**Hand-over after the visit: tomato harvesting mobile manipulator**

The customer is a greenhouse research station. It wants a small wheeled cart with a robot arm and a gripping hand that picks ripe tomatoes into a crate, as a platform for its own picking software. Similar stations have asked, so expect about 40 a year, each built to order with small changes. It is a premium product: reliability and easy repair come before price.

**Where it works**
- Concrete paths between crop rows, damp air, drips from foggers. The arm should reach IP54.
- At most 950 mm long and 750 mm wide, arm folded. It must turn round within a 1.2 m headland.
- Hoses and floor lips up to 15 mm may lie under any one wheel. Every wheel must keep its grip.
- Two people lift it into a van: 50 kg at most, without fruit.

**What it does**
- Fruit of 50 to 80 mm hangs 0.5 to 0.9 m above the path, up to 450 mm from its middle. The hand must come at it level.
- The hand holds 1 kg. The bare arm carries 5 kg at its tool face, tool included, for other experiments.
- The crate is the station's standard type: 312 x 446 mm at the rim, 244 x 376 mm at the base, 156 mm high, 10 kg when full.
- Travel at 0.8 m/s. Two hours of mixed driving and picking on a charge.

**What it must fit**
- Existing tools: six M4 on a 49 mm circle round a 31.5 mm pilot.
- Laboratory benches, for the arm alone: four M6 on a 96 mm circle.

**Safety**
- Trained staff only. A latching emergency stop to ISO 13850. The arm must not drop when power fails.

**Our means**
We have machining, sheet metal, welding, plastics printing, finishing and electronics assembly in house or nearby. Foundries, moulders, forges, spring and gear makers and the usual catalogue suppliers deliver small lots.

## Design

## What the path and the fruit ask

- **Turning.** Cart and full crate weigh about 52 kg, or 128 N a wheel. Scrubbing round on the spot at a friction of 0.8 asks at most 128 × 0.8 × 256/295 = 89 N at each tyre. At 130 mm radius that is 11.6 N m.
- **Reach.** The shoulder stands 520 mm above the path. From wrist axis to pads is 144 + 174 = 318 mm. For a level hand at 0.9 m height and 450 mm out, the wrist is 132 mm out and 380 mm up: 402 mm from the shoulder.
- **Arm load.** 5 kg at 610 mm gives 30 N m at the shoulder. The arm's own weight adds about 13 N m (estimate).

## Placing wheels, arm and crate

| Question | Chosen | Rejected |
|---|---|---|
| Turning in 1.2 m | Four driven wheels, skid steered; the tyre corners sweep 1.02 m | Steered front wheels: at 35° lock the rear axle's middle runs on a 0.73 m radius, so a full circle sweeps over 2 m |
| 15 mm under one wheel | Independent springing | Rigid frame: it stands on three wheels, save for tyre squash |
| Place of the arm | Over the front axle | In the middle: the crate's centre moves some 210 mm off the middle, and one axle takes most of the fruit |
| Arm axes | Seven | Six: once the hand's pose is set, the elbow cannot swing clear of the plants |
| Holding without power | A pin that catches a slipping disc | A power-off friction brake: its coil must pull against up to 200 N of springs, the pin's against 0.4 N |
| Gripping | Two parallelogram fingers | Sliding jaws: their guides lie open to sap and dirt |

The wheelbase is 512 mm and the track 590 mm. The crate sits amidships between four pegs, the pack behind it.

## Keeping four tyres on the floor

Equal wishbones, 130 mm between pivots, let a wheel rise 17 mm and drop 7 mm. The front springs give 50 N/mm, the rear 30 N/mm, since the arm stands in front. At the wheels that is about 10 and 6 N/mm. A 15 mm hose under one wheel is shared: 2.8 mm of travel at each front wheel and 4.7 mm at each rear, within the drop.

Each hub runs on two 20 x 32 x 7 bearings, 52 mm apart, in a snout that reaches into the rim. The gearmotor hangs on its own shaft; four pins in rubber take only its torque. So no wheel load reaches its bearings.

## Seven joints from three modules

Each joint has a frameless motor, a strain-wave reducer with crossed-roller output bearing, and a hollow motor shaft. With the rigid ring as output, the ratios are 101 and 81.

| Axis | Needed, N m | Rated / peak, N m | Motor, N m |
|---|---|---|---|
| J1 | 39 to stop 5 kg from 180°/s in 0.15 s, about 50 with the arm | 60 / 120 | 0.8 |
| J2 | 43 | 60 / 120, capped at 85 | 0.8 |
| J3, J4 | 17 for the load, about 21 in all | 30 / 56 | 0.5 |
| J5, J6 | 7.1 for the load, about 7.6 in all | 10 / 25 | 0.17 |
| J7 | none with a centred load | 10 / 25 | 0.17 |

At J2 the motor could give 0.8 × 101 = 81 N m without losses, so the 60 N m rating allows an efficiency of 0.74.

Six class 12.9 screws hold each pitch link by friction. On J2 they pass 6 × 4.2 kN × 0.15 × 32 mm = 121 N m, just over the gear's peak.

The brake disc slips between bronze washers. On J2, 2 × 0.2 × 200 N × 10.5 mm × 101 = 85 N m: more than the load, less than the gear's peak.

## A hand that closes on 50 to 80 mm

A lead screw pulls a crosshead, whose pins turn four slotted cranks. Guide links keep the fingers parallel. The pads open from 0.4 to 89 mm. With 120 N at the crosshead, each pad presses 60 × 15.5/41.3 = 22.5 N. Holding 1 kg then takes a friction of 9.8/45 = 0.22, which rubber pads should give.

## Forty carts a year: pieces and processes

No press or moulding tool pays at this volume. Simple sand patterns do, because each link's curved hollow would waste a billet.

| Pieces | Material | Process | What it asks of the shape |
|---|---|---|---|
| Deck, floor plate, nose, side panels, camera bracket | 5052-H32 | Laser, brake | Constant sheet, few bends |
| Rails, posts | 6063-T6 profile | Saw, drill or tap | Square ends, slot nuts |
| Bulkheads, wishbones, foot plate | 6061-T6 | Laser, ream or mill | Flat outlines |
| Wheel carriers | 6061-T6 | Mill | Both bearing seats from one side |
| Hubs | C45 | Turn, broach | Through keyway |
| Rim halves | DC01 | Spin | One round profile |
| Springs | Spring steel | Coil | Closed ends |
| Arm base, joint housings, tool flange | 6061-T6 | Turn, mill | Round seats |
| Motor and output shafts | 7075-T6 | Turn, drill | Stepped diameters |
| Six arm links | A356, temper T6 | Sand cast, mill | 4 mm walls, core openings |
| Link caps, board hood | PA12 | Powder printing | Free curves |
| Brake discs; nuts; friction washers | C45; 304; phosphor bronze | Laser | Flat rings |
| Palm halves | 6061-T6 | Mill | Open pockets |
| Finger links, fingers | 6061-T6 | Laser, ream | Flat outlines |
| Bands; pads | EPDM | Cut from tube; laser | Constant section |

Bought: gearmotors (11 N m rated, 28 N m peak), shocks, tyres, bearings, motors, grip servo, cameras, computer, drivers, pack and crate. A gear maker builds the reducers to order.

## Power that can be cut, and leads that can twist

A 22.2 V, 30 Ah pack holds 666 Wh. It feeds the drives through a 50 A fuse and a two-pole contactor, and the arm through a 24 V converter. Computer and chassis board have their own fused pair.

The stop button first brakes arm and wheels with their motors. After 0.2 to 0.4 s two relays open the contactor and let all brakes close.

Arm leads run inside, power and signals each in its own bore of the output shafts. Behind each board lies a coil of two turns, four on J7, which takes the twist. A short lead outside joins flange and hand.

## Building and mending it

1. Screw the bulkheads to the spine; add the loaded floor plate and top rails.
2. Build each corner's wishbones, carrier and shock aside and hang them on their pins.
3. Fit the end frames, nose, deck and side panels, then the wheels.
4. Bolt down the wired arm base. Add joint and link in turn, plugging each joint to the last.
5. Add hand, pack and crate.

A wheel comes off with six screws, still inflated. The pack unplugs and peels off for charging.

## Check against the brief

The scanners, the stop button's move and the other changes called for below hold up the release.

| Target | Verdict |
|---|---|
| 950 x 750 mm | Met: about 840 mm over pendant receiver and battery leads, 674 mm over tyres. The scanners must fit within the 110 mm left |
| Turn in 1.2 m | Met on size: 1.02 m. The scrub torque can slightly pass the motors' rating, well under their peak |
| 15 mm under one wheel | Met standing, arm folded; to be tested on the move |
| 50 kg | 42 kg estimated, without the scanners; to be weighed |
| Fruit at 0.5 to 0.9 m, 450 mm out, hand level | Met: 402 of 466 mm at the top. At 0.5 m the cart must stop some 300 mm along the row, so that the elbow can fold |
| Fruit of 50 to 80 mm | Met: 89 mm opening |
| 1 kg in the hand | Grip and bruising to be tested |
| 5 kg at the tool face | Met by joint ratings while the load's centre lies within 45 mm of the face; further out J6 passes its 10 N m. Stretched ahead, about 4.5 kg m tips against 9.1 kg m (estimate); to be tested. Stopping a downward swing from J2's 180°/s, or 1.9 m/s at the load, in 0.15 s adds 50/9.81 = 5.1 kg m, which lifts the rear wheels. The mass also pushes forward at shoulder height: up to 43/9.81 × 21 rad/s² × 0.52 m = 48 N m, or 4.9 kg m. So the controller keeps the cart still and such loads under 0.5 m/s, whichever joints move them: 4.5 + 10 × 0.5/1.9 = 7.1 kg m. If power fails, J2's brake can pass 85/9.81 = 8.7 kg m for a moment, and with the forward push more than 9.1, which lifts the rear wheels. How far has to be worked out, and the slip torque or the speed lowered if the cart could tip; that stop is to be tested too |
| Crate, 10 kg | Met: its 376 mm base spans rails 336 mm over all, and it lowers the rear by about 5 of 17 mm |
| 0.8 m/s | Not shown: 400°/s × 130 mm = 0.9 m/s at the motors' 24 V, but 0.84 at the pack's 22.2 V, and less as it empties. Their speed on a nearly empty pack has to be asked of the maker |
| Two hours | 0.8 × 666/220 W = 2.4 h on a pack aged to 80%; to be tested. The scanners will draw about 10 W (estimate), which leaves 0.8 × 666/230 = 2.3 h. A 20 Ah pack would save about 1.2 kg, but gives 444/220 = 2.0 h when new, with no reserve, and falls short as it ages |
| Tool and bench patterns | Met: six M4 on 49 mm round a 31.5 mm pilot, four M6 on 96 mm. On a bench the arm still needs its own supply and stop |
| IP54 arm | Open: no seal is drawn where the links turn, behind the base's panel or under the base. All three must be added, then tested |
| Drips on the cart | Open: the pack's sleeve is open at both ends and needs a cover |
| ISO 13850 stop; no drop on power failure | Latching stop and seven brakes provided; to be tested. Missed on reach: the button lies in a gap of 76 mm, 71 mm below the top of the pack behind it and 146 mm below the crate's rim in front, so a palm cannot strike it. It must move, onto a yellow ground that it lacks, say to the deck's free corner right of the pack, and its reach be tested there |
| Reliability | Life isn't shown: J1's rated torque puts 60 MPa in the upper arm's web, about the fatigue strength of cast A356-T6. It has to be worked out |
| Premium cost | Not costed |

Trade-offs I accept, save where a change is named:

- The 5 kg and the hand's 1 kg are not carried together: J6 would see over 10 N m, above its rating.
- The joints share 15 A, so they cannot all work at full rating at once.
- At the gear's peak of 120 N m J2's screws would have almost no margin. If they slip, the load falls on one dowel that is only there to clock the link, so J2's board caps it at 85 N m, where the brake slips too: 121/85 = 1.4. Stopping 5 kg from its limited speed asks 43 + 50 × 0.5/1.9 = 56 N m. J4's screws pass 6 × 2.5 kN × 0.15 × 27 mm = 61 N m against a peak of 56, too little on an assumed friction. J4's board needs a cap too, say at 51 N m, where its brake slips: 61/51 = 1.2. Then they are to be tested for slip.
- Guarding people is missed: the model has no bumper or safety scanner. The cart relies on its camera, which suits trained staff only. They can be hit too, so a safety scanner at each end must trip the stop of cart and arm, except while the arm is taught by hand at slow speed. Its field between the plants, its place on the cart and its way into the stop relays have to be worked out; it adds cost and draws on the pack.

design.py (build123d, millimetres) builds the pieces and their assembly, and ends with product, the parts list, where each made piece names the folder of its shop programs. Its other words: bodies: what moves as one, the first standing still; joins: how the copies of a body hold; joints: a tree, each at 0 in the pose drawn; stops: copies that meet at the end of a range; loops: pins that close a linkage; couples: gears, screws, belts and cables; rolls: how it runs on the floor; springs: their two ends; cables: drawn only; order: each copy with the way it comes from, and how far; show: about six seconds of the product at work; along: threaded on before the wire is fixed; bends: pressed aside as the other moves; carries: the load of its use; yearly: how many are made in a year; spec: the ratings, loads, sizes and flows of such a product; drives: what moves each axis; tools: tool points with their payload. Part 1 of 5:

FILE: design.py
"""Tomato picker: a four-wheel cart on double wishbones, a seven-axis arm and a two-finger gripper. The front is -x."""

import math
from functools import cache
from types import SimpleNamespace
from typing import NamedTuple

from build123d import *


class Sizes(SimpleNamespace):
    """Named sizes that belong together."""
    __hash__ = object.__hash__


# ---------------------------------------------------------------- cart
WHEELBASE, TRACK = 512, 590
TYRE_D, TYRE_W, TYRE_LUGS = 260, 84, 30
AXLE_Z = TYRE_D / 2
DECK_Z, DECK_T, SHEET_T = 272, 3, 2
DECK_FRONT, DECK_REAR, DECK_HALF, WAIST_HALF = -333, 368, 190, 110
WAIST_X, SHOULDER_X, ARCH_X = -186, -114, (197, 310)
LIP_LENGTH, LIP_ANGLE = 38, 30
FLOOR_Z = 138
BAR = 20  # 20 x 20 aluminium profile, slot 6
RAIL_Y, RAIL_Z, RAIL_FRONT = 90, DECK_Z - DECK_T - BAR / 2, -332
POST_X, POST_Y = (-96, 186), 178
FRONT_X, REAR_X = -365, 353  # middles of the cross rails
NOSE_Z, BUMPER_Z, SPINE_Z = 232, 150, FLOOR_Z - BAR / 2
CRATE_X, CRATE_RAIL_X, CRATE_RAIL_Y, CRATE_RAIL_LENGTH = 40, 30, 158, 290
CRATE_BOTTOM, CRATE_TOP, CRATE_RIM, CRATE_H = (244, 376), (278, 412), (312, 446), 156
CRATE_RIBS, CRATE_RIB_PITCH = 5, 44  # under the rim, at each short side
CRATE_PAD = (240, 16, 2)
PEG_D, PEG_H, PEG_POINT, PEG_AT = 10, 38, 10, (118.5, 70)  # from the crate's middle
CHEVRON_X, CHEVRON_Z, CHEVRON_PITCH, CHEVRON_W, CHEVRON_H, CHEVRON_POINT = -47, 204, 58.5, 30, 46, 16
WING_LENGTH, WING_ANGLE = 45, 48
PANEL_SCREW_Z = (149, 259)
DECK_SCREW_X, NOSE_SCREW_Y, FLOOR_SCREW_X, CRATE_SCREW_X = (-180, 215, 300), 82, (-80, 160), (-70, 130)
PACK, PACK_X, PAD_T = (115, 164, 101), 330, 2
CONVERTER, CONVERTER_X = (49, 160, 44), -139
STOP_AT, BUTTON_AT, GROMMET_AT, DECK_SLOT_AT = (234, 8), (240, -34), (207, -14), (-92, 0)
CAMERA, CAMERA_SCREWS, CAMERA_Z = (20, 99, 23), 45, 212  # it looks ahead, and the computer stops the cart before what stands in its way
# Under it a small camera stands on end and looks across the nose and up at the row, 0.75 m from the fruit
ROW_CAMERA, ROW_CAMERA_SCREWS, ROW_CAMERA_AT = (11, 60, 17), 30, (-52, 166)
BRACKET_W, BRACKET_FOOT, BRACKET_LEG, BRACKET_BEND, BRACKET_LEAN, BRACKET_SEAT, BRACKET_SCREWS = 42, 26, 21, 76, 35, 12.5, [(19, -12), (19, 12)]
CAMERA_LEADS_AT = [(70, 210), (-22, 176)]
DECK_GROMMET, NOSE_GROMMET = (24, DECK_T), (14, SHEET_T)  # hole and sheet
# What hangs in the pack's leads: where the leads enter, where they leave, thickness, width, and the length of the tapers
IN_LINE = {"Pack plug": ((407, -68, 286), (408, -68, 261), 9, 16, 3), "Main fuse": ((435, -58, 230), (420, -58, 294), 10, 14, 12), "Logic plug": ((369, -99, 285), (352, -99, 304), 5, 7, 2)}
MAIN_LEAD, MAIN_APART = 4.5, 2.4  # the thick pair, and how far each lead lies from its middle
# The units on the floor plate, each with its middle and size
FLOOR_UNITS = {"Wheel driver": ([(-50, 95), (137, 95)], (76, 70, 25)), "Computer": ([(43, 105)], (90, 110, 45)),
               "Fuse block": ([(140, -60)], (60, 40, 30)), "Contactor": ([(140, -125)], (45, 45, 50))}
CHASSIS_BOARD, CHASSIS_BOARD_AT, STANDOFF_H = (90, 64), (20, -95), 8
CHASSIS_PLUGS = {"front driver": (-26, 25), "computer": (0, 25), "rear driver": (26, 25), "supply": (-28, -25), "stop": (-10, -25), "coil": (8, -25), "arm": (25, -25)}
HOOD, HOOD_WALL, HOOD_DRAIN, HOOD_NOTCH, PLUG_RISE = (100, 80, 20), 2, 1, 6, 3  # over the chassis board; how high its leads leave
BOARD_T = 1.6

# ---------------------------------------------------------------- one corner, y outward from the cart's middle
BULKHEAD_T, TOWER_HALF = 8, 25
INNER_Y, OUTER_Y, PIVOT_RISE, PIVOT_D = 94, 224, 50, 8
SHOCK_TOP = (112, 236)
SHOCK_LENGTH = math.dist(SHOCK_TOP, (OUTER_Y, AXLE_Z + PIVOT_RISE))
SHOCK_DROOP, SHOCK_BUMP, BUMP_RUBBER = 3, 7.6, (16, 10.5)  # a wheel drops 7 and rises 17, the last 7 against the rubber
SPRING_SEAT, SPRING_FITTED, SPRING_FREE, SPRING_D, SPRING_PILOT = 30, 60, 63.5, 30, (20.6, 3)
SPRING_WIRE, SPRING_COILS = {"front": 4.5, "rear": 4}, 5  # 50 and 30 N/mm: a full crate lowers the rear by 5, the arm's payload the front by 7
WISHBONE_T, EAR_IN, EAR_W, EAR_END, PIN_FLOAT = 15, 26.4, 12, 8, 0.6
CARRIER_Y, CARRIER_T, CARRIER_HALF, MOTOR_SCREWS = 216, 30, 59, 17
SNOUT_D, SNOUT_END = 40, 66  # the carrier reaches into the rim, so that the outer bearing stands near the tyre's middle
# The gearmotor hangs on its own shaft, clear of the carrier. Four pins in rubber take its torque; so it follows the hub, and no load of the wheel reaches its bearings
MOTOR_GAP, TORQUE_SLEEVE, TORQUE_BUSH = 1.5, (5.3, 8, 12), (12, 10)
EYE_W = 12
WHEEL_BEARING = (20, 32, 7)  # 6804
AXLE_D, AXLE_COLLAR, AXLE_LENGTH, AXLE_KEY = 12, 17, 36, 4  # the gearmotor's shaft
RIM_T, HUB_D, HUB_SOCKET, HUB_FLANGE, WHEEL_BOLTS = 2, 24, 16, (52, 9), 40
HUB_SCREW, HUB_WASHER = (5, 65), (5.3, 22, 3)  # the screw in the end of the gearmotor's shaft, and its hardened washer, which spans the hub's socket
RIM_STUDS, STUD = 62, (5, 10)
RIM_DISH = [(0, 2), (37, 2), (46, 11), (49, 30), (60, 33), (64, 37)]
VALVE_AT = (41.5, 6.5)

# ---------------------------------------------------------------- arm
ARM_X, PLATE, PLATE_SCREW_X, PLATE_SINK = -270, (100, 196, 8), (-307, -256), 4
SHOULDER_H, UPPER_ARM, FOREARM, HAND = 240.5, 256, 210, 144
POSE = (65, 49, -1, 44, -48, 10, -8)
RANGES = (178, 130, 178, 135, 178, 128, 360)
FOOT_D, FOOT_BOLTS, FOOT_SEAT, SCOOP_D, FLARE_TOP = 107, 96, 9, 12, 85
STATUS_BAND = (111, 121)
PANEL_X, PANEL_W, PANEL_T, PANEL_Z, WINDOW_W, WINDOW_Z = -37, 27, 3, (12, 108), 18, (22, 78)
ANTENNA_Z, PENDANT_Z, INLET_ANGLE = 67, 30, 210  # the inlets stand between the panel and a foot screw
INLETS = {"Supply": (12, 40, 70, 20), "Arm signal": (8, 46, 27, 50)}  # each socket's thread, the radius and height of its seat, and how far its plug is turned from plumb
SOCKET_IN, SOCKET_OUT, SOCKET_COLLAR, PLUG_NUT = 8, 8, 2, 1.2  # the last is the wall of a plug's nut
CABLE_TIE, TIE_TAIL, TIE_ANGLE = (2.5, 1), 55, -25  # round the supply plug's nut
CONTROLLER_D, CONTROLLER_Z, CONTROLLER_SCREWS = 74, 9, 34
CONTROLLER_PLUGS = {"supply": (-3, -17.5), "signals": (14, -13), "joints": (0, 22), "pendant": (-22, 2), "antenna": (16, 8)}
BAND_W, ROW_IN = 6.5, 3.75  # the radial screws under a band stand 1.5 diameters from the link's end
WALL, REBATE, BAND_T, BAND_UNDER, CAP_WALL = 4, 0.8, 1.5, 1, 2

# What all seven joints share. z runs toward the output, from the middle of the reducer's collar
MOTOR_BEARING, CORE_BEARING = (20, 27, 4), (10, 15, 4)  # 6704 and 6700, with clearance C3, for their pressed rings sit on aluminium
SHAFT_D, SHAFT_BORE, SHAFT_COLLAR, SHAFT_TAIL = 20, 11, 22.6, 18
TIGHT, SLIP, GLUE_GAP, PIN_GRIP = 0.012, 0.01, 0.02, 0.02  # a bearing's pressed ring, the play of its other ring or of a glued one, and the interference of a dowel
PRELOAD_WASHER = (23.4, 26.6, 0.15, 0.7)  # behind the rear bearing's outer ring: bore, outside, sheet, fitted height
CORE_D, WIRE_BORE, WIRE_BORE_X = 10, 3.5, 2.25
CORE_FLOAT = 0.5  # the output shaft's shoulder stands clear of its front bearing, so that only the motor's front bearing locates the rotor
KEY, KEY_SUNK = (2, 6), 1.2
SHAFT_SEAL, SEAL_SHOULDER = (24, 30, 4), 1.5  # a lip seal on the wave generator's hub; the wall between it and the front bearing
REDUCER_BACK, RACE = -10, (5.5, -3.3, 0.8)  # the race of the output bearing: how far inside the joint's skin it lies, where it begins, and how far past the collar it ends
FLANGE_T, SPACER_L, SHIELD_T = 3, 4, 0.5
CUP_D, CUP_BORE = 43, 36
BRAKE_T, BRAKE_ROOT, BRAKE_TIP, BRAKE_POINTS, BRAKE_FLAT, BRAKE_AT = 1.5, 11.7, 14, 3, 8.4, (0, -17.5)
# The brake disc slips between two bronze washers. At a friction of 0.2 on a radius of 10.5 mm, four, three or one nested springs of 50 N give 85, 51 and 17 N m at the joints: over their rated torque, under their gears' peak.
# A nut presses the springs. It is turned until the disc slips at that torque, whatever the sheets' thickness and friction, and is set with thread locker
CLUTCH_WASHER, CLUTCH_SPRING = (23, 0.8), (18.4, 23, 0.3, 0.7)
BRAKE_NUT, NUT_PLAY = (23.6, 22, 1.5), 0.4  # across corners and flats, and its thickness; how far it can be turned either way
SOLENOID_D, SOLENOID_L, SOLENOID_NOSE, BRAKE_STROKE, BRAKE_GUIDE = 10, 12, 3.2, 1.8, 3
SOLENOID_SCREWS, SOLENOID_EAR, SOLENOID_STEP_Y, SOLENOID_ROOM = [(-8, -18), (8, -18)], (4.6, 1), -15, 10.6
CODE_RING_D, CODE_SEAT, CODE_GAP = 24, (17, 2), 1.7  # the motor's encoder ring, its seat on the shaft's end, and how far its face stands from the board
MAGNET, MAGNET_SHIM, MAGNET_GAP = (15, 2), (12, 0.5), 1.4  # the output's likewise, and the shim that it lies on
SENSOR_R = 9  # the output's sensor stands beside the magnet, where the field is level over the board's play
LEAD_R, LEAD_ANGLE, LEAD_HOLE = 16.2, 60, 3.5
DOWEL, DOWEL_ANGLE, DOWEL_SEAT, DOWEL_FLOAT = (4, 10), 120, 4, 0.5  # it clocks a link on a pitch joint: the depth of its hole and of its slot, and its radial play in that slot
WAY_W, WAY_HOLE, SLEEVE_H, SLEEVE_L = 9, 12, 4.8, 6  # the cable way under a cap, the hole that the plugs pass, and the sleeve in the way
DRIVER_D, DRIVER_HOLE, DRIVER_SCREW_R, DRIVER_SCREW_ANGLES = 45, 9.6, 19.75, (90, 215, 325)
# On a joint's board: each socket's middle and size, its mouth toward -x, and the pads where the leads to the next joint are soldered
SOCKETS = {"Power socket": ((-10.6, 0.2), (7.6, 16, 2)), "Signal socket": ((-10.6, 13), (5, 5, 2.9))}
OUTLET_R, BRAKE_PADS = 16, (8.5, -15.5)
OUTLET_SLEEVE, OUTLET_SLEEVE_ANGLE = (6.4, 4.6, 4), 14  # width, height and length
POWER_LEADS, SIGNAL_LEAD = (3.1, 3.1, 3.1, 2.2, 2.2, 2.2, 2.2), 1.7  # through J1 to J7: six PTFE cores of 22 AWG, then of 26 AWG; three or four of 28 AWG
COIL_TURNS, COIL_LOW = (2, 2, 2, 2, 2, 2, 4), 4.2  # the leads' service coil behind each board, and the height of its last turn
HOUSING_SCREWS, HOUSING_THREAD = (90, 210, 330), 3.5  # their angles, and the depth of their thread, whose drill stops short of the rear bearing's seat
# The angles of the radial screws on a joint's fixed (-1) and output (1) side; none stands where the link's neck would hide it from the driver
RING_SCREWS = {-1: range(-135, 136, 30), 1: range(15, 360, 30)}
# Six cap screws of class 12.9 hold a web on its pitch joint, drawn to 4.2 kN (M3) or 2.5 kN (M2.5). At a friction of 0.15 they pass 121, 61 and 50 N m, over the joints' peak.
# J1's peak torque prises the two beside the upper arm's neck with 2.4 kN each, under their preload; they yield at 5.5 kN
WEB_SCREWS, WEB_GRIP = {"Upper arm": 14, "Forearm": 12, "Tool link": 10}, 1.4  # their lengths, and the diameters that they reach into the steel ring
TORQUE_CAP = {"J2": 85}  # N m, held by the joint's board, so that the web's screws keep a margin of 1.4
CAP_SEAT, CAP_RIM = {1: 2, -1: 1.5}, 0.6  # under the heads of a cap's screws, and the least height of its edge


def joint_size(name, d, collar, stator, rotor, ratio, rated, peak, motor, springs, bolt, grams):
    """One size of joint: its outside diameter, its motor, the count of its brake springs, its web's screws, and the levels that follow from them."""
    s = Sizes(name=name, r=d / 2, collar=collar, stator=stator, rotor=rotor, ratio=ratio, rated=rated, peak=peak, motor=motor, springs=springs, bolt=bolt, grams=grams)
    s.seat, s.spline, s.housing, s.stator_r = s.r - 3.5, s.r - 13, s.r - 8.5, s.r - 10
    s.row, s.lip = collar + ROW_IN, collar + BAND_W  # the ring of radial screws; where the rebate ends
    s.back, s.front = REDUCER_BACK, s.lip - 0.5  # the reducer's two faces
    s.face = s.front + FLANGE_T
    s.wall = s.back - 5  # inside of the motor housing's front wall
    s.seal = s.wall + MOTOR_BEARING[2] + SEAL_SHOULDER
    s.plate = s.wall - 2 - stator  # front of the rear housing
    s.cup = s.plate - 6
    s.clutch = s.cup + 0.4  # the shaft's shoulder that the brake's first washer lies on
    s.disc = s.clutch - CLUTCH_WASHER[1] - BRAKE_T
    s.nut = s.disc - CLUTCH_WASHER[1] - CLUTCH_SPRING[3] - (springs - 1) * CLUTCH_SPRING[2]  # its face on the springs
    s.nose, s.tail = s.front - 2.5, s.nut - BRAKE_NUT[2] - NUT_PLAY - CODE_SEAT[1]  # the motor shaft's ends
    s.board = s.tail - MAGNET_SHIM[1] - MAGNET[1] - MAGNET_GAP
    s.solenoid = s.cup - 7  # the step for its ears
    return s


LARGE = joint_size("Large", 80, 3.5, 24, 37, 100, 60, 120, 0.8, 4, 3, (330, 110, 225, 100))
MEDIUM = joint_size("Medium", 70, 1.5, 22, 31, 80, 30, 56, 0.5, 3, 2.5, (250, 70, 140, 52))
SMALL = joint_size("Small", 60, 1.5, 14, 27, 80, 10, 25, 0.17, 1, 2.5, (195, 45, 55, 14))
BASE_JOINT_Z = 138

# The six links. Each lies about the point where its roll axis (z) crosses its pitch axis (y).
# roll_z and pitch_y place the two joints, cap_y is the face under the cap, and rows are (z, y from, y to, half width).
# The webs of upper arm and forearm, 10 and 8 thick, take J1's torque sideways: 60 and 45 MPa at its rating, twice that at its peak. The foundry delivers the castings in temper T6, which yields at 185 MPa.
SHOULDER = Sizes(name="Shoulder", side=1, roll=LARGE, pitch=LARGE, roll_z=BASE_JOINT_Z - SHOULDER_H, pitch_y=-22.5, cap_y=51, cap_h=8, blend=10, rows=[
    (-92.5, -40, 40, 40), (-86.5, -40, 40, 40), (-80, -35, 40, 38.5), (-73, -21, 40.5, 34.5), (-64, -4, 42.5, 28), (-55, 2, 48, 24.5), (-46, 1, 54, 25), (-36, -1, 60, 27), (-24, -1, 64, 27), (-10, -1, 64, 26)])
UPPER = Sizes(name="Upper arm", side=-1, roll=MEDIUM, pitch=LARGE, roll_z=150, pitch_y=-22.5, cap_y=-45, cap_h=3.5, blend=6, rows=[
    (10, -55, -28, 33), (25, -54, -28, 32), (39, -52, -27, 29.5), (49, -49, -22, 28), (57, -46, -11, 29), (63, -43.5, 6, 31), (70, -41, 22, 33.5), (79, -38, 32, 34.7), (91, -36, 35, 35), (106, -35, 35, 35), (142, -35, 35, 35)])
ELBOW = Sizes(name="Elbow", side=1, roll=MEDIUM, pitch=MEDIUM, roll_z=UPPER.roll_z - UPPER_ARM, pitch_y=-18, cap_y=52, cap_h=7, blend=9, rows=[
    (-98, -35, 35, 35), (-86, -35, 35, 35), (-78, -31, 35, 33), (-70, -17, 36.5, 28), (-61, 0, 41.5, 22.5), (-51, 5, 50, 21), (-41, 5, 58, 22), (-32, 3, 63, 24), (-22, 3, 65, 24), (-10, 3, 65, 23)])
FORE = Sizes(name="Forearm", side=-1, roll=SMALL, pitch=MEDIUM, roll_z=121, pitch_y=-18, cap_y=-36.5, cap_h=3.5, blend=5, rows=[
    (8, -46, -21, 28), (21, -45, -21, 27.5), (33, -43, -20, 25), (41, -40.5, -16, 24), (47, -38, -6, 25.3), (51, -36.5, 9, 27), (56, -34.5, 21, 28.7), (63, -32.5, 28, 29.8), (73, -30.8, 30, 30), (85, -30, 30, 30), (113, -30, 30, 30)])
WRIST = Sizes(name="Wrist", side=1, roll=SMALL, pitch=SMALL, roll_z=FORE.roll_z - FOREARM, pitch_y=-13.5, cap_y=40, cap_h=8, blend=7, rows=[
    (-81, -30, 30, 30), (-69, -30, 30, 30), (-62, -26, 30, 28), (-56, -14, 31, 24.5), (-49, 0, 33, 20), (-42, 4, 37.5, 18.5), (-35, 3, 43, 19), (-27, 2, 48, 21), (-18, 2, 51, 21), (-8, 2, 51, 20)])
TOOL = Sizes(name="Tool link", side=-1, roll=SMALL, pitch=SMALL, roll_z=120, pitch_y=-13.5, cap_y=-31, cap_h=5.5, blend=5, rows=[
    (7, -44, -17, 24), (18, -43, -17, 23.5), (28, -40.5, -16, 21.5), (36, -37.5, -13, 21.5), (42, -35, -4, 23.5), (47, -33, 10, 26.5), (52, -31.7, 22, 28.5), (59, -30.6, 28.5, 29.8), (68, -30, 30, 30), (80, -30, 30, 30), (112, -30, 30, 30)])

# ---------------------------------------------------------------- gripper, from the tool flange's face; the fingers open along y
TOOL_BOLTS, TOOL_PILOT, TOOL_PORT_Z, BUTTON_ANGLES, TOOL_PLUG_ANGLE = 49, 31.5, -7.5, (60, 240), 160
ADAPTER_D, ADAPTER_T, SPIGOT_D, PALM_Z = 58, 9, 36, 26
PALM_HALF, ROOM_HALF = 12, 8.5
PALM = [(21, PALM_Z), (21, 79, 30), (28, 93, 14), (45, 98, 5), (44, 115, 6), (0, 125, 90)]
CRANK_AT, GUIDE_AT, LINK_LENGTH, LINK_W, LINK_T, GRIP_ANGLE = (29.5, 107), (40, 104), 43, 6.5, 3, 16
FINGER_T, FINGER_LENGTH, PAD_Y, FINGER_PAD = 10, 40, -5.5, (26, 2)
SLIDER_PIN_Y, SLIDER_TRAVEL, PIN_D = 14, (-16.3, 4.4), 3  # the crosshead: shut, and 90 mm open
SERVO_D, SERVO_Z, SERVO_FLANGE, SCREW_LEAD, NUT_D = 16, (32, 82), (22, 5), 2, 7.5
GRIPPER_PORT_Z, PALM_SCREWS, PALM_BOLTS = 41, [(y, z) for y in (-15, 15) for z in (56, 72)], (6.5, 11.5)

PITCH = {2: 0.4, 2.5: 0.45, 3: 0.5, 4: 0.7, 5: 0.8, 6: 1, 8: 1, 12: 1, 18: 0.5}  # M8, M12 and M18 are fine threads
CLEAR = {2: 2.4, 2.5: 2.9, 3: 3.4, 4: 4.5, 5: 5.5, 6: 6.6}
SUNK_HEAD = {2: 3.8, 2.5: 4.7, 3: 5.5}  # ISO 14581
SUNK = 0.15  # how far those heads lie under the surface
UP, DOWN = (0, 0, 1), (0, 0, -1)


# ================================================================ sketches and holes
def outline(points, plane=Plane.XY, rounded=True):
    """A closed outline; a third number rounds that corner, or chamfers it."""
    corners = []
    for a, p, b in zip([points[-1], *points], points, [*points[1:], points[0]]):
        here = Vector(*p[:2])
        u, v = (Vector(*a[:2]) - here).normalized(), (Vector(*b[:2]) - here).normalized()
        half = math.radians(u.get_angle(v)) / 2
        if len(p) == 2:
            corners.append([here])
        elif rounded:
            leg = p[2] / math.tan(half)
            corners.append([here + u * leg, here + (u + v).normalized() * (p[2] / math.sin(half) - p[2]), here + v * leg])
        else:
            corners.append([here + u * p[2], here + v * p[2]])
    edges = []
    for corner, after in zip(corners, [*corners[1:], corners[0]]):
        if len(corner) > 1:
            edges.append(Edge.make_three_point_arc(*corner) if rounded else Edge.make_line(*corner))
        if (after[0] - corner[-1]).length > 1e-6:
            edges.append(Edge.make_line(corner[-1], after[0]))
    with BuildSketch(plane) as sketch:
        add(Face(Wire(edges)))
    return sketch.sketch


def half_section(points):
    """The half section (r, z) of a round piece; a third number chamfers that corner."""
    return outline(points, Plane.XZ, rounded=False)


def discs(d, centres=((0, 0),), plane=Plane.XY):
    with BuildSketch(plane) as sketch:
        with Locations(*centres):
            Circle(d / 2)
    return sketch.sketch


def panel(length, width, r=0, centre=(0, 0), plane=Plane.XY):
    with BuildSketch(plane) as sketch:
        with Locations(centre):
            RectangleRounded(length, width, r) if r else Rectangle(length, width)
    return sketch.sketch


def slot(a, b, width, plane=Plane.XY):
    with BuildSketch(plane) as sketch:
        SlotCenterPoint(((a[0] + b[0]) / 2, (a[1] + b[1]) / 2), b, width)
    return sketch.sketch


def hexagon(flats, plane=Plane.XY):
    with BuildSketch(plane) as sketch:
        RegularPolygon(flats / 2, 6, major_radius=False)
    return sketch.sketch


def level(z):
    return Plane.XY.offset(z)


def across(y):
    """The plane square to a pitch axis: its x is the link's z, and it looks along +y."""
    return Plane(origin=(0, y, 0), x_dir=UP, z_dir=(0, 1, 0))


def mirrored(half):
    """An outline from its half on the +y side."""
    return [*half, *[(p[0], -p[1], *p[2:]) for p in half[::-1] if p[1]]]


def both_sides(half):
    """An outline from its half on the +x side."""
    return [*half, *[(-p[0], *p[1:]) for p in half[::-1] if p[0]]]


def polar(r, angle):
    return r * math.cos(math.radians(angle)), r * math.sin(math.radians(angle))


def circle_of(r, count, first=0):
    return [polar(r, first + k * 360 / count) for k in range(count)]


def bent(path, t, radius):
    """The section of sheet that lies to the right of a path, with that inside radius at each bend."""
    ways = [(Vector(*b) - Vector(*a)).normalized() for a, b in zip(path, path[1:])]
    near, far = [], []
    for p, u, v in zip(path, [ways[0], *ways], [*ways, ways[-1]]):
        out = Vector(u.Y + v.Y, -u.X - v.X) * (t / (1 + u.dot(v)))
        turn = u.cross(v).Z
        radii = [(radius,), (radius + t,)][::1 if turn > 0 else -1] if abs(turn) > 1e-9 else [(), ()]
        near.append((*p, *radii[0]))
        far.append((p[0] + out.X, p[1] + out.Y, *radii[1]))
    return near + far[::-1]


class Bore(NamedTuple):
    """A drilled hole: its mouth, the way in, its diameter and depth; the depth of its thread; a countersink's diameter; a counterbore's diameter and depth."""
    at: tuple
    along: tuple
    d: float
    depth: float
    thread: float = 0
    sink: float = 0
    counter: tuple = ()
    reamed: bool = False

    @property
    def drill(self):
        return round(self.d - PITCH[self.d], 2) if self.thread else self.d

    @property
    def mouth(self):
        return Plane(origin=self.at, z_dir=-Vector(self.along)).location


def tapped(at, along, d, thread):
    return Bore(at, along, d, round(thread + 2.5 * PITCH[d], 1), thread)


def radial(r, z, angles):
    """Mouths and ways of holes that point at the axis."""
    return [((x * r, y * r, z), (-x, -y, 0)) for x, y in [polar(1, a) for a in angles]]


def moved(place, bores):
    return [b._replace(at=tuple(spot(place, b.at)), along=tuple(way(place, b.along))) for b in bores]


def spot(frame, point=(0, 0, 0)):
    return [round(v, 4) for v in (frame * Pos(*point)).position]


def way(frame, direction):
    return [round(v, 6) for v in (frame * Pos(*direction)).position - frame.position]


@cache
def drill_shape(d, drill, depth, thread, sink, counter):
    mouth = [(counter[0] / 2, 0), (counter[0] / 2, -counter[1]), (d / 2, -counter[1])] if counter else [(sink / 2, 0), (d / 2, (d - sink) / 2)] if sink else [(d / 2, 0)]
    step = [(d / 2, -thread), (drill / 2, -thread)] if thread else []
    with BuildPart() as tool:
        revolve(half_section([(0, 0), *mouth, *step, (drill / 2, -depth), (0, -depth - 0.3 * drill)]))
    return tool.part.solid()


def drilled(bores):
    """What these holes take out, for add(..., mode=Mode.SUBTRACT)."""
    return [b.mouth * drill_shape(b.d, b.drill, b.depth, b.thread, b.sink, b.counter) for b in bores]


def turned(points, bores=()):
    """A round piece from its half section and its holes."""
    with BuildPart() as piece:
        revolve(half_section(points))
        if bores:
            add(drilled(bores), mode=Mode.SUBTRACT)
    return piece.part


def sleeve(bore, outside, z0, z1, edge=0):
    c = (edge,) if edge else ()
    return turned([(bore / 2, z0, *c), (outside / 2, z0, *c), (outside / 2, z1, *c), (bore / 2, z1, *c)])


# ================================================================ standard parts
@cache
def make_screw(kind, d, length):
    """ISO4762 cap, ISO7380 button or ISO14581 countersunk head."""
    shank = [(d / 2, -length + 0.1 * d), (0.4 * d, -length), (0, -length)]
    if kind == "ISO14581":
        top, head = 0, [(SUNK_HEAD[d] / 2, 0), (d / 2, (d - SUNK_HEAD[d]) / 2)]
    elif kind == "ISO7380":
        r, top = 0.95 * d, 0.55 * d
        head = [(0.4 * d, top), (0.75 * r, 0.7 * top), (r, 0.2 * top), (r, 0), (d / 2, 0)]
    else:
        r, top = {2: 1.9, 2.5: 2.25, 3: 2.75, 4: 3.5, 5: 4.25, 6: 5}[d], d
        head = [(r, top, 0.1 * d), (r, 0), (d / 2, 0)]
    with BuildPart() as screw:
        revolve(half_section([(0, top), *head, *shank]))
        extrude(hexagon(0.65 * d, level(top)), -0.35 * d, mode=Mode.SUBTRACT)
    return screw.part


@cache
def make_bearing_ring(size, inner):
    bore, outside, width = size
    split = bore + min(3.8, 0.4 * (outside - bore))
    ring = [(bore / 2, 0, 0.3), (split / 2, 0), (split / 2, width), (bore / 2, width, 0.3)] if inner else [(split / 2 + 0.2, 0), (outside / 2, 0, 0.3), (outside / 2, width, 0.3), (split / 2 + 0.2, width)]
    return turned(ring)


@cache
def make_key(width, length):
    """DIN 6885 A, lying along z, its back toward +x."""
    with BuildPart() as key:
        extrude(slot((0, (width - length) / 2), (0, (length - width) / 2), width, Plane.YZ), width)
    return key.part


@cache
def make_o_ring(bore, cord):
    with BuildPart() as ring:
        Torus((bore + cord) / 2, cord / 2)
    return ring.part


@cache
def make_e_clip():
    """DIN 6799, for a groove of 6."""
    with BuildPart() as clip:
        revolve(half_section([(3, 0), (6, 0), (6, 0.7), (3, 0.7)]))
        extrude(outline([(0, -2.6), (7, -3.6), (7, 3.6), (0, 2.6)]), 0.7, mode=Mode.SUBTRACT)
    return clip.part


@cache
def make_wave_spring(size):
    """Three waves, standing on z = 0 and drawn 0.2 into what they press on."""
    bore, outside, t, fitted = size
    crest = (fitted + 0.2 - t) / 2
    edges = [Edge.make_spline([(*polar(d / 2, a), crest * (1 + math.cos(math.radians(3 * a)))) for a in range(0, 360, 10)], periodic=True) for d in (bore, outside)]
    with BuildPart() as spring:
        add(Solid.extrude(Face.make_surface_from_curves(*edges), (0, 0, t)))
    return spring.part


@cache
def make_nut(d):
    """ISO 4032."""
    flats, height = {4: (7, 3.2), 5: (8, 4.7)}[d]
    with BuildPart() as nut:
        extrude(hexagon(flats), height)
        revolve(half_section([(d / 2, 0), (0.58 * flats, 0, 0.08 * flats), (0.58 * flats, height, 0.08 * flats), (d / 2, height)]), mode=Mode.INTERSECT)
    return nut.part


@cache
def make_dowel(d, length):
    return turned([(0, 0), (d / 2, 0, 0.1 * d), (d / 2, length, 0.1 * d), (0, length)])


SLOT_NUT_THREAD = [Bore((0, 0, -0.8), DOWN, 5, 5, 4.3)]


@cache
def make_slot_nut():
    """M5 nut for slot 6; z = 0 is the profile's face, and the slot runs along x. A sprung ball on the slot's floor keeps it where it is put."""
    with BuildPart() as nut:
        extrude(outline([(-2.9, -0.8), (2.9, -0.8), (2.9, -1.8), (5, -1.8), (5, -3.6), (3.5, -5.1), (-3.5, -5.1), (-5, -3.6), (-5, -1.8), (-2.9, -1.8)], Plane.YZ.offset(-5)), 13)
        with Locations((5.5, 0, -4.6)):
            Sphere(1.5)
        add(drilled(SLOT_NUT_THREAD), mode=Mode.SUBTRACT)
    return nut.part


@cache
def make_panel_nut(d):
    with BuildPart() as nut:
        extrude(hexagon(d + 4), 3)
        Hole(d / 2)
    return nut.part


# ================================================================ frame
BULKHEAD_X = [side * (WHEELBASE / 2 + k * (TOWER_HALF - BULKHEAD_T / 2)) for side in (-1, 1) for k in (-1, 1)]
TOWER_IN, TOWER_OUT = WHEELBASE / 2 - TOWER_HALF, WHEELBASE / 2 + TOWER_HALF
CROSS_HALF = POST_Y + BAR / 2
BAR_FACE = [(10, -10, 2), (10, -3.1), (8.2, -3.1), (8.2, -5.5), (6.6, -5.5), (3.9, -2.8), (3.9, 2.8), (6.6, 5.5), (8.2, 5.5), (8.2, 3.1), (10, 3.1)]
BAR_SECTION = [(p[0] * c - p[1] * s, p[0] * s + p[1] * c, *p[2:]) for c, s in ((1, 0), (0, 1), (-1, 0), (0, -1)) for p in BAR_FACE]
BAR_CORE, BAR_THREAD, RAIL_COUNTER = 4.2, 16, (9.5, 7)


def bar_size(length, ends=(0, 1), bores=()):
    """A length of profile along z, tapped M5 in these ends."""
    return Sizes(length=length, bores=[*bores, *[tapped((0, 0, e * length), DOWN if e else UP, 5, BAR_THREAD) for e in ends]])


TOP_RAIL = bar_size(REAR_X - BAR / 2 - RAIL_FRONT, (1,), [Bore((BAR / 2, 0, x - RAIL_FRONT), (-1, 0, 0), CLEAR[5], BAR + 1, counter=RAIL_COUNTER) for x in BULKHEAD_X])
CROSS_RAIL = bar_size(2 * CROSS_HALF, (), [*[Bore((BAR / 2, 0, CROSS_HALF + y), (-1, 0, 0), CLEAR[5], BAR + 1) for y in (-POST_Y, POST_Y)],
                                           *[Bore((0, BAR / 2, CROSS_HALF + y), (0, -1, 0), CLEAR[5], BAR + 1) for y in (-RAIL_Y, 0, RAIL_Y)]])
SPINE_RAIL = bar_size(2 * TOWER_IN)
FRONT_BEAM = bar_size(-FRONT_X - BAR / 2 - TOWER_OUT)
SHORT_POST = bar_size(NOSE_Z - BUMPER_Z - BAR)
REAR_POST = bar_size(RAIL_Z - BUMPER_Z - BAR)
MIDDLE_POST = bar_size(DECK_Z - DECK_T - FLOOR_Z - SHEET_T)
CRATE_RAIL = bar_size(CRATE_RAIL_LENGTH, ())


@cache
def make_bar(size):
    with BuildPart() as bar:
        extrude(outline(BAR_SECTION), size.length)
        extrude(discs(BAR_CORE), size.length, mode=Mode.SUBTRACT)
        if size.bores:
            add(drilled(size.bores), mode=Mode.SUBTRACT)
    return bar.part


BULKHEAD_TOP = RAIL_Z - BAR / 2
BULKHEAD_PIVOTS = [(INNER_Y, AXLE_Z - PIVOT_RISE), (INNER_Y, AXLE_Z + PIVOT_RISE), SHOCK_TOP]
BEAM_LEVELS = {"front": (BUMPER_Z, NOSE_Z), "rear": (BUMPER_Z,)}


def bulkhead_bores(axle):
    return [*[Bore((side * y, z, BULKHEAD_T), DOWN, PIVOT_D, BULKHEAD_T + 2, reamed=True) for side in (-1, 1) for y, z in BULKHEAD_PIVOTS],
            *[Bore((0, z, BULKHEAD_T), DOWN, CLEAR[5], BULKHEAD_T + 2) for z in (SPINE_Z, *BEAM_LEVELS[axle])],
            *[tapped((side * RAIL_Y, BULKHEAD_TOP, BULKHEAD_T / 2), (0, -1, 0), 5, 14) for side in (-1, 1)]]


@cache
def make_bulkhead(axle):
    """Two of these make an axle's tower. Drawn flat: x is the cart's y, y its height. The notches are for the gearmotors and the buttons"""
    low, high, edge = AXLE_Z - PIVOT_RISE, AXLE_Z + PIVOT_RISE, INNER_Y + 10
    half = [(edge, low - 12, 8), (edge, low + 10, 8), (38, low + 10, 8), (38, high - 10, 8), (edge, high - 10, 8), (edge, 212, 12), (SHOCK_TOP[0] + 10, 228, 8), (SHOCK_TOP[0] + 10, BULKHEAD_TOP, 8)]
    with BuildPart() as plate:
        extrude(outline(both_sides(half + [(68, BULKHEAD_TOP, 5), (55, 200, 15)] * (axle == "rear"))), BULKHEAD_T)
        if axle == "front":
            extrude([panel(56, 46, 10, (side * 45, 208)).face() for side in (-1, 1)], BULKHEAD_T, mode=Mode.SUBTRACT)
        extrude(panel(44, 30, 10, (0, 98)), BULKHEAD_T, mode=Mode.SUBTRACT)
        add(drilled(bulkhead_bores(axle)), mode=Mode.SUBTRACT)
    return plate.part


@cache
def make_bulkhead_spacer():
    return sleeve(CLEAR[5], 16, 0, 2 * (TOWER_HALF - BULKHEAD_T), 0.4)


POST_PLACES = [(x, side * POST_Y) for x in POST_X for side in (-1, 1)]
DECK_SLOT_SCREWS = [(x, side * RAIL_Y) for x in DECK_SCREW_X for side in (-1, 1)]
PLATE_SCREWS = [(x, side * RAIL_Y) for x in PLATE_SCREW_X for side in (-1, 1)]
CRATE_SCREWS = [(x, side * CRATE_RAIL_Y) for x in CRATE_SCREW_X for side in (-1, 1)]
PEG_PLACES = [(CRATE_X + a * PEG_AT[0], b * PEG_AT[1]) for a in (-1, 1) for b in (-1, 1)]
REAR_SCREWS = [(REAR_X, side * POST_Y) for side in (-1, 1)]
CONVERTER_SCREWS = [(0, side * 50) for side in (-1, 1)]
DECK_OUTLINE = [(DECK_FRONT + 5, WAIST_HALF), (WAIST_X, WAIST_HALF, 5), (SHOULDER_X, DECK_HALF, 5), (ARCH_X[0], DECK_HALF, 3), (ARCH_X[0], WAIST_HALF, 5),
                (ARCH_X[1], WAIST_HALF, 5), (ARCH_X[1], DECK_HALF, 3), (DECK_REAR, DECK_HALF, 3)]


@cache
def make_deck():
    """z = 0 is its underside. The nose lip is bent down."""
    lip = polar(LIP_LENGTH, 180 + LIP_ANGLE)
    with BuildPart() as deck:
        extrude(outline(mirrored(DECK_OUTLINE)), DECK_T)
        extrude(outline(bent([(DECK_FRONT + lip[0], DECK_T + lip[1]), (DECK_FRONT, DECK_T), (DECK_OUTLINE[0][0], DECK_T)], DECK_T, DECK_T), Plane.XZ), WAIST_HALF, both=True)
        extrude(discs(CLEAR[5], POST_PLACES + DECK_SLOT_SCREWS + PLATE_SCREWS + CRATE_SCREWS + PEG_PLACES + REAR_SCREWS), DECK_T, mode=Mode.SUBTRACT)
        extrude(discs(CLEAR[4], [(CONVERTER_X + x, y) for x, y in CONVERTER_SCREWS]), DECK_T, mode=Mode.SUBTRACT)
        for d, centre in ((22.3, STOP_AT), (19.2, BUTTON_AT), (DECK_GROMMET[0], GROMMET_AT)):  # 22 mm and 19 mm panel buttons
            extrude(discs(d, [centre]), DECK_T, mode=Mode.SUBTRACT)
        extrude(panel(40, 46, 5, DECK_SLOT_AT), DECK_T, mode=Mode.SUBTRACT)
    return deck.part


def unit_screws(size):
    return [(side * (size[0] / 2 - 8), side * (size[1] / 2 - 8)) for side in (-1, 1)]


CHASSIS_BOARD_HOLES = [(a * (CHASSIS_BOARD[0] / 2 - 4), b * (CHASSIS_BOARD[1] / 2 - 4)) for a in (-1, 1) for b in (-1, 1)]
STANDOFF_PLACES = [(CHASSIS_BOARD_AT[0] + x, CHASSIS_BOARD_AT[1] + y) for x, y in CHASSIS_BOARD_HOLES]


@cache
def make_floor_plate():
    with BuildPart() as floor:
        extrude(panel(POST_X[1] - POST_X[0] + BAR, 2 * CROSS_HALF, 2, (sum(POST_X) / 2, 0)), SHEET_T)
        extrude(discs(CLEAR[5], POST_PLACES + [(x, 0) for x in FLOOR_SCREW_X]), SHEET_T, mode=Mode.SUBTRACT)
        extrude(discs(CLEAR[4], [(x + u, y + v) for places, size in FLOOR_UNITS.values() for x, y in places for u, v in unit_screws(size)]), SHEET_T, mode=Mode.SUBTRACT)
        extrude(discs(4.2, STANDOFF_PLACES), SHEET_T, mode=Mode.SUBTRACT)
    return floor.part


PANEL_SCREWS = [(x, z) for x in POST_X for z in PANEL_SCREW_Z]


@cache
def make_side_panel(side=-1):
    """Drawn flat: x is the cart's, y its height, z = 0 the inner face. The wing turns in toward the front wheel."""
    if side > 0:
        with BuildPart() as other:
            add(make_side_panel())
            mirror(about=Plane.YZ, mode=Mode.REPLACE)
        return other.part
    wing, rise = polar(WING_LENGTH, 180 + WING_ANGLE), CHEVRON_H / 2
    with BuildPart() as cover:
        extrude(outline(bent([(SHOULDER_X + wing[0], SHEET_T + wing[1]), (SHOULDER_X, SHEET_T), (ARCH_X[0], SHEET_T)], SHEET_T, SHEET_T), Plane.XZ.offset(-FLOOR_Z)), FLOOR_Z - DECK_Z + DECK_T)
        extrude(discs(CLEAR[5], PANEL_SCREWS), SHEET_T, mode=Mode.SUBTRACT)
        for k in range(4):
            chevron = [(0, 0), (CHEVRON_POINT, -rise), (CHEVRON_POINT + CHEVRON_W, -rise), (CHEVRON_W, 0), (CHEVRON_POINT + CHEVRON_W, rise), (CHEVRON_POINT, rise)]
            extrude(outline([(CHEVRON_X + k * CHEVRON_PITCH + x, CHEVRON_Z + y, 1) for x, y in chevron]), SHEET_T, mode=Mode.SUBTRACT)
    return cover.part


NOSE_TOP, NOSE_BOTTOM, NOSE_HALF = NOSE_Z + BAR / 2, BUMPER_Z - BAR / 2, CROSS_HALF + SHEET_T
NOSE_RETURN_TOP, NOSE_FLANGE_HALF = NOSE_TOP - 2 * SHEET_T, CROSS_HALF - SHEET_T
BRACKET = Plane(origin=(-2 * SHEET_T, *ROW_CAMERA_AT), x_dir=(0, *polar(1, 180 - BRACKET_LEAN)), z_dir=(1, 0, 0)).location  # on the nose cover
CAMERA_PLACES = [(side * CAMERA_SCREWS / 2, CAMERA_Z) for side in (-1, 1)]
NOSE_FACE_HOLES = [(CLEAR[5], [(0, BUMPER_Z), (0, NOSE_Z)]), (CLEAR[3], CAMERA_PLACES), (CLEAR[4], [tuple(spot(BRACKET, (x, y, 0))[1:]) for x, y in BRACKET_SCREWS]), (NOSE_GROMMET[0], CAMERA_LEADS_AT)]
NOSE_TOP_HOLES = [side * y for side in (-1, 1) for y in (NOSE_SCREW_Y, POST_Y)]


@cache
def make_nose_cover():
    """x = 0 is the inner face of its front; a flange lies on the upper cross rail, and a return covers each post."""
    with BuildPart() as nose:
        extrude(outline(bent([(BAR, NOSE_TOP), (0, NOSE_TOP), (0, NOSE_BOTTOM)], SHEET_T, SHEET_T), Plane.XZ), NOSE_FLANGE_HALF, both=True)
        extrude(outline(bent([(BAR, NOSE_HALF), (0, NOSE_HALF), (0, -NOSE_HALF), (BAR, -NOSE_HALF)], SHEET_T, SHEET_T), level(NOSE_BOTTOM)), NOSE_RETURN_TOP - NOSE_BOTTOM)
        for d, centres in NOSE_FACE_HOLES:
            extrude(discs(d, centres, Plane.YZ), -SHEET_T, mode=Mode.SUBTRACT)
        extrude(discs(CLEAR[5], [(BAR / 2, y) for y in NOSE_TOP_HOLES], level(NOSE_TOP)), SHEET_T, mode=Mode.SUBTRACT)
    return nose.part


CAMERA_SEAT = Pos(0, 0, SHEET_T) * Rot(0, 270 - BRACKET_BEND, 0) * Pos(-SHEET_T, 0, BRACKET_SEAT)  # on the bracket's leg


@cache
def make_camera_bracket():
    """z = 0 is the face of the foot that looks away from the nose"""
    leg = polar(BRACKET_LEG, 180 + BRACKET_BEND)
    with BuildPart() as bracket:
        extrude(outline(bent([(leg[0], SHEET_T + leg[1]), (0, SHEET_T), (BRACKET_FOOT, SHEET_T)], SHEET_T, SHEET_T), Plane.XZ), BRACKET_W / 2, both=True)
        extrude(discs(CLEAR[4], BRACKET_SCREWS), SHEET_T, mode=Mode.SUBTRACT)
        extrude(CAMERA_SEAT * discs(CLEAR[2], [(side * ROW_CAMERA_SCREWS / 2, 0) for side in (-1, 1)], Plane.YZ), SHEET_T + 1, both=True, mode=Mode.SUBTRACT)
    return bracket.part


FOOT_PLACES = circle_of(FOOT_BOLTS / 2, 4, 45)
FOOT_PLATE_BORES = [*[Bore((x - ARM_X, y, PLATE[2]), DOWN, CLEAR[5], PLATE[2] + 1, counter=(9.5, PLATE_SINK)) for x, y in PLATE_SCREWS],
                    *[Bore((x, y, PLATE[2]), DOWN, 6, PLATE[2] + 4, PLATE[2] + 2) for x, y in FOOT_PLACES]]


@cache
def make_foot_plate():
    """It carries the arm's moment across to both top rails."""
    x, y = PLATE[0] / 2, PLATE[1] / 2
    with BuildPart() as plate:
        extrude(outline(mirrored([(-x - 4, 20, 20), (-x + 3, 45, 20), (-x + 3, y, 3), (x - 9, y, 3), (x, y - 14, 3), (x, 45, 20), (x + 4, 20, 20)])), PLATE[2])
        add(drilled(FOOT_PLATE_BORES), mode=Mode.SUBTRACT)
    return plate.part


# ================================================================ suspension and wheels
WISHBONE_LENGTH, EAR_OUT = OUTER_Y - INNER_Y, EAR_IN + EAR_W
WISHBONE_BORES = [Bore((-EAR_OUT, y, WISHBONE_T / 2), (1, 0, 0), 10, 2 * EAR_OUT + 2, reamed=True) for y in (0, WISHBONE_LENGTH)]


@cache
def make_wishbone():
    """Upper and lower are alike: a fork at each end, bushed in line"""
    far = WISHBONE_LENGTH + EAR_END
    half = [(EAR_IN, 35, 12), (EAR_IN, -EAR_END, 2), (EAR_OUT, -EAR_END, 2), (EAR_OUT, far, 2), (EAR_IN, far, 2), (EAR_IN, 58, 12)]
    with BuildPart() as arm:
        extrude(outline(both_sides(half)), WISHBONE_T)
        add(drilled(WISHBONE_BORES), mode=Mode.SUBTRACT)
    return arm.part


@cache
def make_bush():
    return turned([(4.02, -1), (7.5, -1), (7.5, 0), (5.02, 0), (5.02, EAR_W - 1, 0.4), (4.02, EAR_W - 1)])


def clip_pin(grip):
    """A headed pin with the groove of a DIN 6799 clip, size 6. z = 0 is under its head."""
    r = PIVOT_D / 2 - 0.02
    return turned([(0, 3), (6, 3, 0.5), (6, 0), (r, 0), (r, -grip), (3, -grip), (3, -grip - 0.8), (r, -grip - 0.8), (r, -grip - 3, 0.6), (0, -grip - 3)])


PIVOT_GRIP, SHOCK_GRIP = 2 * EAR_OUT + PIN_FLOAT, 2 * TOWER_HALF + PIN_FLOAT


@cache
def make_pivot_pin():
    return clip_pin(PIVOT_GRIP)


@cache
def make_shock_pin():
    return clip_pin(SHOCK_GRIP)


CARRIER_LIP, CARRIER_THROAT, EYE_SLOT_Y = 2, 28, PIVOT_RISE - 10
MOTOR_PLACES = [(a * MOTOR_SCREWS, b * MOTOR_SCREWS) for a in (-1, 1) for b in (-1, 1)]
CARRIER_BORES = [Bore((x, y, 0), UP, TORQUE_BUSH[0], 17, sink=TORQUE_BUSH[0] + 1) for x, y in MOTOR_PLACES]
CARRIER_PIVOTS = [Bore((-TOWER_HALF, side * PIVOT_RISE, OUTER_Y - CARRIER_Y), (1, 0, 0), PIVOT_D, 2 * TOWER_HALF + 2, reamed=True) for side in (-1, 1)]
# The bearings stand 52 apart: in a loaded turn the outer one bears 630 N, a quarter of its static rating. Their outer rings take the side thrust, between the lip and a circlip
BEARING_LEVELS, END_FLOAT = (5, SNOUT_END - CARRIER_LIP - WHEEL_BEARING[2]), 0.3
CIRCLIP, CIRCLIP_GROOVE = (29, 33.7, 1.2), 1.3  # bore, outside and thickness; the groove is that of DIN 472 for a bore of 32
CIRCLIP_Z = BEARING_LEVELS[0] - END_FLOAT - CIRCLIP[2]
AXLE_WASHER = (13, 24, 2.5)  # on the collar of the gearmotor's shaft; it backs the inner rings

@cache
def make_wheel_carrier():
    """z runs outward along the axle from the back face, y is up. The fork on top takes the shock's eye"""
    lip, gap, seat = SNOUT_END - CARRIER_LIP, EYE_W / 2 + 0.2, (WHEEL_BEARING[1] + SLIP) / 2
    with BuildPart() as carrier:
        extrude(outline([(-TOWER_HALF, -CARRIER_HALF, 4), (TOWER_HALF, -CARRIER_HALF, 4), (TOWER_HALF, CARRIER_HALF, 4), (gap, CARRIER_HALF, 1), (gap, EYE_SLOT_Y - 4, 5.5),
                         (-gap, EYE_SLOT_Y - 4, 5.5), (-gap, CARRIER_HALF, 1), (-TOWER_HALF, CARRIER_HALF, 4)]), CARRIER_T)
        extrude(discs(SNOUT_D), SNOUT_END)
        revolve(half_section([(0, 0), (seat + 0.5, 0), (seat, 0.5), (seat, lip), (CARRIER_THROAT / 2, lip), (CARRIER_THROAT / 2, SNOUT_END), (0, SNOUT_END)]), mode=Mode.SUBTRACT)
        extrude(discs(CIRCLIP[1], plane=level(CIRCLIP_Z)), CIRCLIP_GROOVE, mode=Mode.SUBTRACT)
        add(drilled(CARRIER_BORES + CARRIER_PIVOTS), mode=Mode.SUBTRACT)
    return carrier.part


SPACER_STEP = 1


@cache
def make_bearing_spacer():
    """Its ends bear on the inner rings only; its barrel centres it in the carrier until the hub is in."""
    bore, r, barrel, length = WHEEL_BEARING[0] / 2 + 0.05, 11.8, WHEEL_BEARING[1] / 2 - 0.3, BEARING_LEVELS[1] - BEARING_LEVELS[0] - WHEEL_BEARING[2]
    return turned([(bore, 0, 0.3), (r, 0), (r, SPACER_STEP), (barrel, SPACER_STEP, 0.3), (barrel, length - SPACER_STEP, 0.3), (r, length - SPACER_STEP), (r, length), (bore, length, 0.3)])


RIM_Z = TRACK / 2 - CARRIER_Y  # where the rim halves meet
HUB_TAIL, HUB_FACE, HUB_END = BEARING_LEVELS[0] + 0.5, RIM_Z - RIM_T, RIM_Z + 6
HUB_BORES = [Bore((x, y, HUB_FACE), DOWN, 6, HUB_FLANGE[1] + 4, HUB_FLANGE[1] + 2) for x, y in circle_of(WHEEL_BOLTS / 2, 6)]
HUB_KEYWAY, HUB_FLOOR = AXLE_D / 2 + 1.8, AXLE_LENGTH - MOTOR_GAP + 1


@cache
def make_hub():
    """In the carrier's coordinates. It is keyed to the gearmotor's shaft, and a long screw in that shaft clamps the inner rings.
    Its tail slides through both; the screw draws only the last 8 mm, the outer bearing's seat, in tight, so that no force passes the balls."""
    tail, seat, shoulder, back = (WHEEL_BEARING[0] - SLIP) / 2, (WHEEL_BEARING[0] + TIGHT) / 2, SNOUT_END - CARRIER_LIP, HUB_FACE - HUB_FLANGE[1]
    with BuildPart() as hub:
        revolve(half_section([(AXLE_D / 2, HUB_TAIL, 0.5), (tail, HUB_TAIL, 0.6), (tail, BEARING_LEVELS[1] - 1), (seat, BEARING_LEVELS[1] - 0.5), (seat, shoulder), (11.8, shoulder), (11.8, back),
                              (HUB_FLANGE[0] / 2, back, 0.5), (HUB_FLANGE[0] / 2, HUB_FACE, 0.5), (HUB_D / 2 - 0.05, HUB_FACE), (HUB_D / 2 - 0.05, HUB_END, 0.6), (HUB_SOCKET / 2, HUB_END), (HUB_SOCKET / 2, HUB_FLOOR), (AXLE_D / 2, HUB_FLOOR)]))
        extrude(panel(HUB_KEYWAY, AXLE_KEY, centre=(HUB_KEYWAY / 2, 0)), HUB_FLOOR + 1, mode=Mode.SUBTRACT)
        add(drilled(HUB_BORES), mode=Mode.SUBTRACT)
    return hub.part


RIM_BEND, VALVE_SEAT = 4, Pos(0, *VALVE_AT) * Rot(45, 0, 0)
STUD_PLACES = circle_of(RIM_STUDS / 2, 6)


def rim_bores(outer):
    valve = Bore(tuple(spot(VALVE_SEAT, (0, 0, 1))), tuple(way(VALVE_SEAT, DOWN)), 8, RIM_T + 2)
    return [*[Bore((x, y, RIM_T), DOWN, CLEAR[6], RIM_T + 1) for x, y in circle_of(WHEEL_BOLTS / 2, 6)],
            *[Bore((x, y, RIM_T), DOWN, STUD[0] if outer else CLEAR[STUD[0]], RIM_T + 1) for x, y in STUD_PLACES], *[valve] * outer]


@cache
def make_rim_half(outer):
    """Two, back to back, make the split rim of a 4.10/3.50-4 tyre. Flush studs in the outer one hold them together; their nuts are behind the wheel, which comes off whole."""
    with BuildPart() as rim:
        revolve(outline(bent([(HUB_D / 2 + 0.1, RIM_T), *RIM_DISH[1:]], RIM_T, RIM_BEND), Plane.XZ))
        add(drilled(rim_bores(outer)), mode=Mode.SUBTRACT)
    return rim.part


@cache
def make_stud():
    """Its head is pressed flush into the sheet, and left out."""
    return turned([(0, 0), (STUD[0] / 2, 0), (STUD[0] / 2, STUD[1], 0.6), (0, STUD[1])])


@cache
def make_tyre():
    r, w = TYRE_D / 2, TYRE_W / 2
    outside = [(48.7, 14.5), (50.8, 28.4), (61, 31.2), (66.5, 35.5), (92, w + 2, 60), (r - 5, w - 5, 14), (r, 12, 60)]
    inside = [(54, 14), (58, 25, 5), (92, w - 4, 30), (r - 11, w - 11, 10), (r - 9, 10)]
    shoulder = [(r - 5.5, 8), (r + 2, 8), (r + 2, w + 3), (r - 18, w + 3), (r - 18, w - 4), (r - 9, w - 7), (r - 5.5, 24)]
    gaps = [(shoulder, 0), ([(x, -z) for x, z in shoulder], 0), ([(r - 4.5, -8), (r + 2, -8), (r + 2, 8), (r - 4.5, 8)], 0.5)]
    cuts = [(Solid.extrude(outline(shape, Plane.XZ.offset(2.5)).face(), (0, 5, 0)), lag) for shape, lag in gaps]
    with BuildPart() as tyre:
        with BuildSketch(Plane.XZ):
            add(outline(mirrored(outside)))
            add(outline(mirrored(inside)), mode=Mode.SUBTRACT)
            with Locations([(r + 1, z) for z in (-23, -8, 8, 23)]):
                Rectangle(12, 3.5, mode=Mode.SUBTRACT)
        revolve()
        add([Rot(0, 0, (k + lag + 0.25) * 360 / TYRE_LUGS) * cut for cut, lag in cuts for k in range(TYRE_LUGS)], mode=Mode.SUBTRACT)
    return tyre.part


@cache
def make_valve():
    return turned([(0, -RIM_T - 1.5), (5, -RIM_T - 1.5), (5, -RIM_T - 0.2), (4, -RIM_T - 0.2), (4, 8), (3.2, 12), (3.2, 14), (4.2, 14), (4.2, 23, 1), (0, 23)])


GEARMOTOR_THREADS = [tapped((x, y, 0), DOWN, 5, 12) for x, y in MOTOR_PLACES]
AXLE_THREAD, AXLE_KEY_AT, AXLE_KEY_L = [tapped((0, 0, AXLE_LENGTH), DOWN, HUB_SCREW[0], 16)], Pos(HUB_KEYWAY - 0.2 - AXLE_KEY, 0, 20), 25
GEARMOTOR_END = -172


@cache
def make_gearmotor():
    """Planetary gearbox, brushless motor with its brake, and encoder cover"""
    return turned([(0, GEARMOTOR_END), (22, GEARMOTOR_END, 2), (22, -154), (28, -154, 2), (28, -62), (30, -62, 1), (30, 0, 1), (14, 0), (14, 2.5, 0.4),
                   (AXLE_COLLAR / 2 + 0.05, 2.5), (AXLE_COLLAR / 2 + 0.05, -20), (0, -20)], GEARMOTOR_THREADS)


@cache
def make_gearmotor_shaft():
    collar = MOTOR_GAP + BEARING_LEVELS[0] - AXLE_WASHER[2]
    with BuildPart() as shaft:
        revolve(half_section([(0, -19.8), (AXLE_COLLAR / 2, -19.8), (AXLE_COLLAR / 2, collar), (AXLE_D / 2, collar), (AXLE_D / 2, AXLE_LENGTH, 0.6), (0, AXLE_LENGTH)]))
        add(AXLE_KEY_AT * make_key(AXLE_KEY, AXLE_KEY_L), mode=Mode.SUBTRACT)
        add(drilled(AXLE_THREAD), mode=Mode.SUBTRACT)
    return shaft.part


PISTON_Z, LOWER_SEAT, ROD_D, ROD_COLLAR, COLLAR_FLATS = 52, SPRING_SEAT + SPRING_FITTED, 6, 14, 11
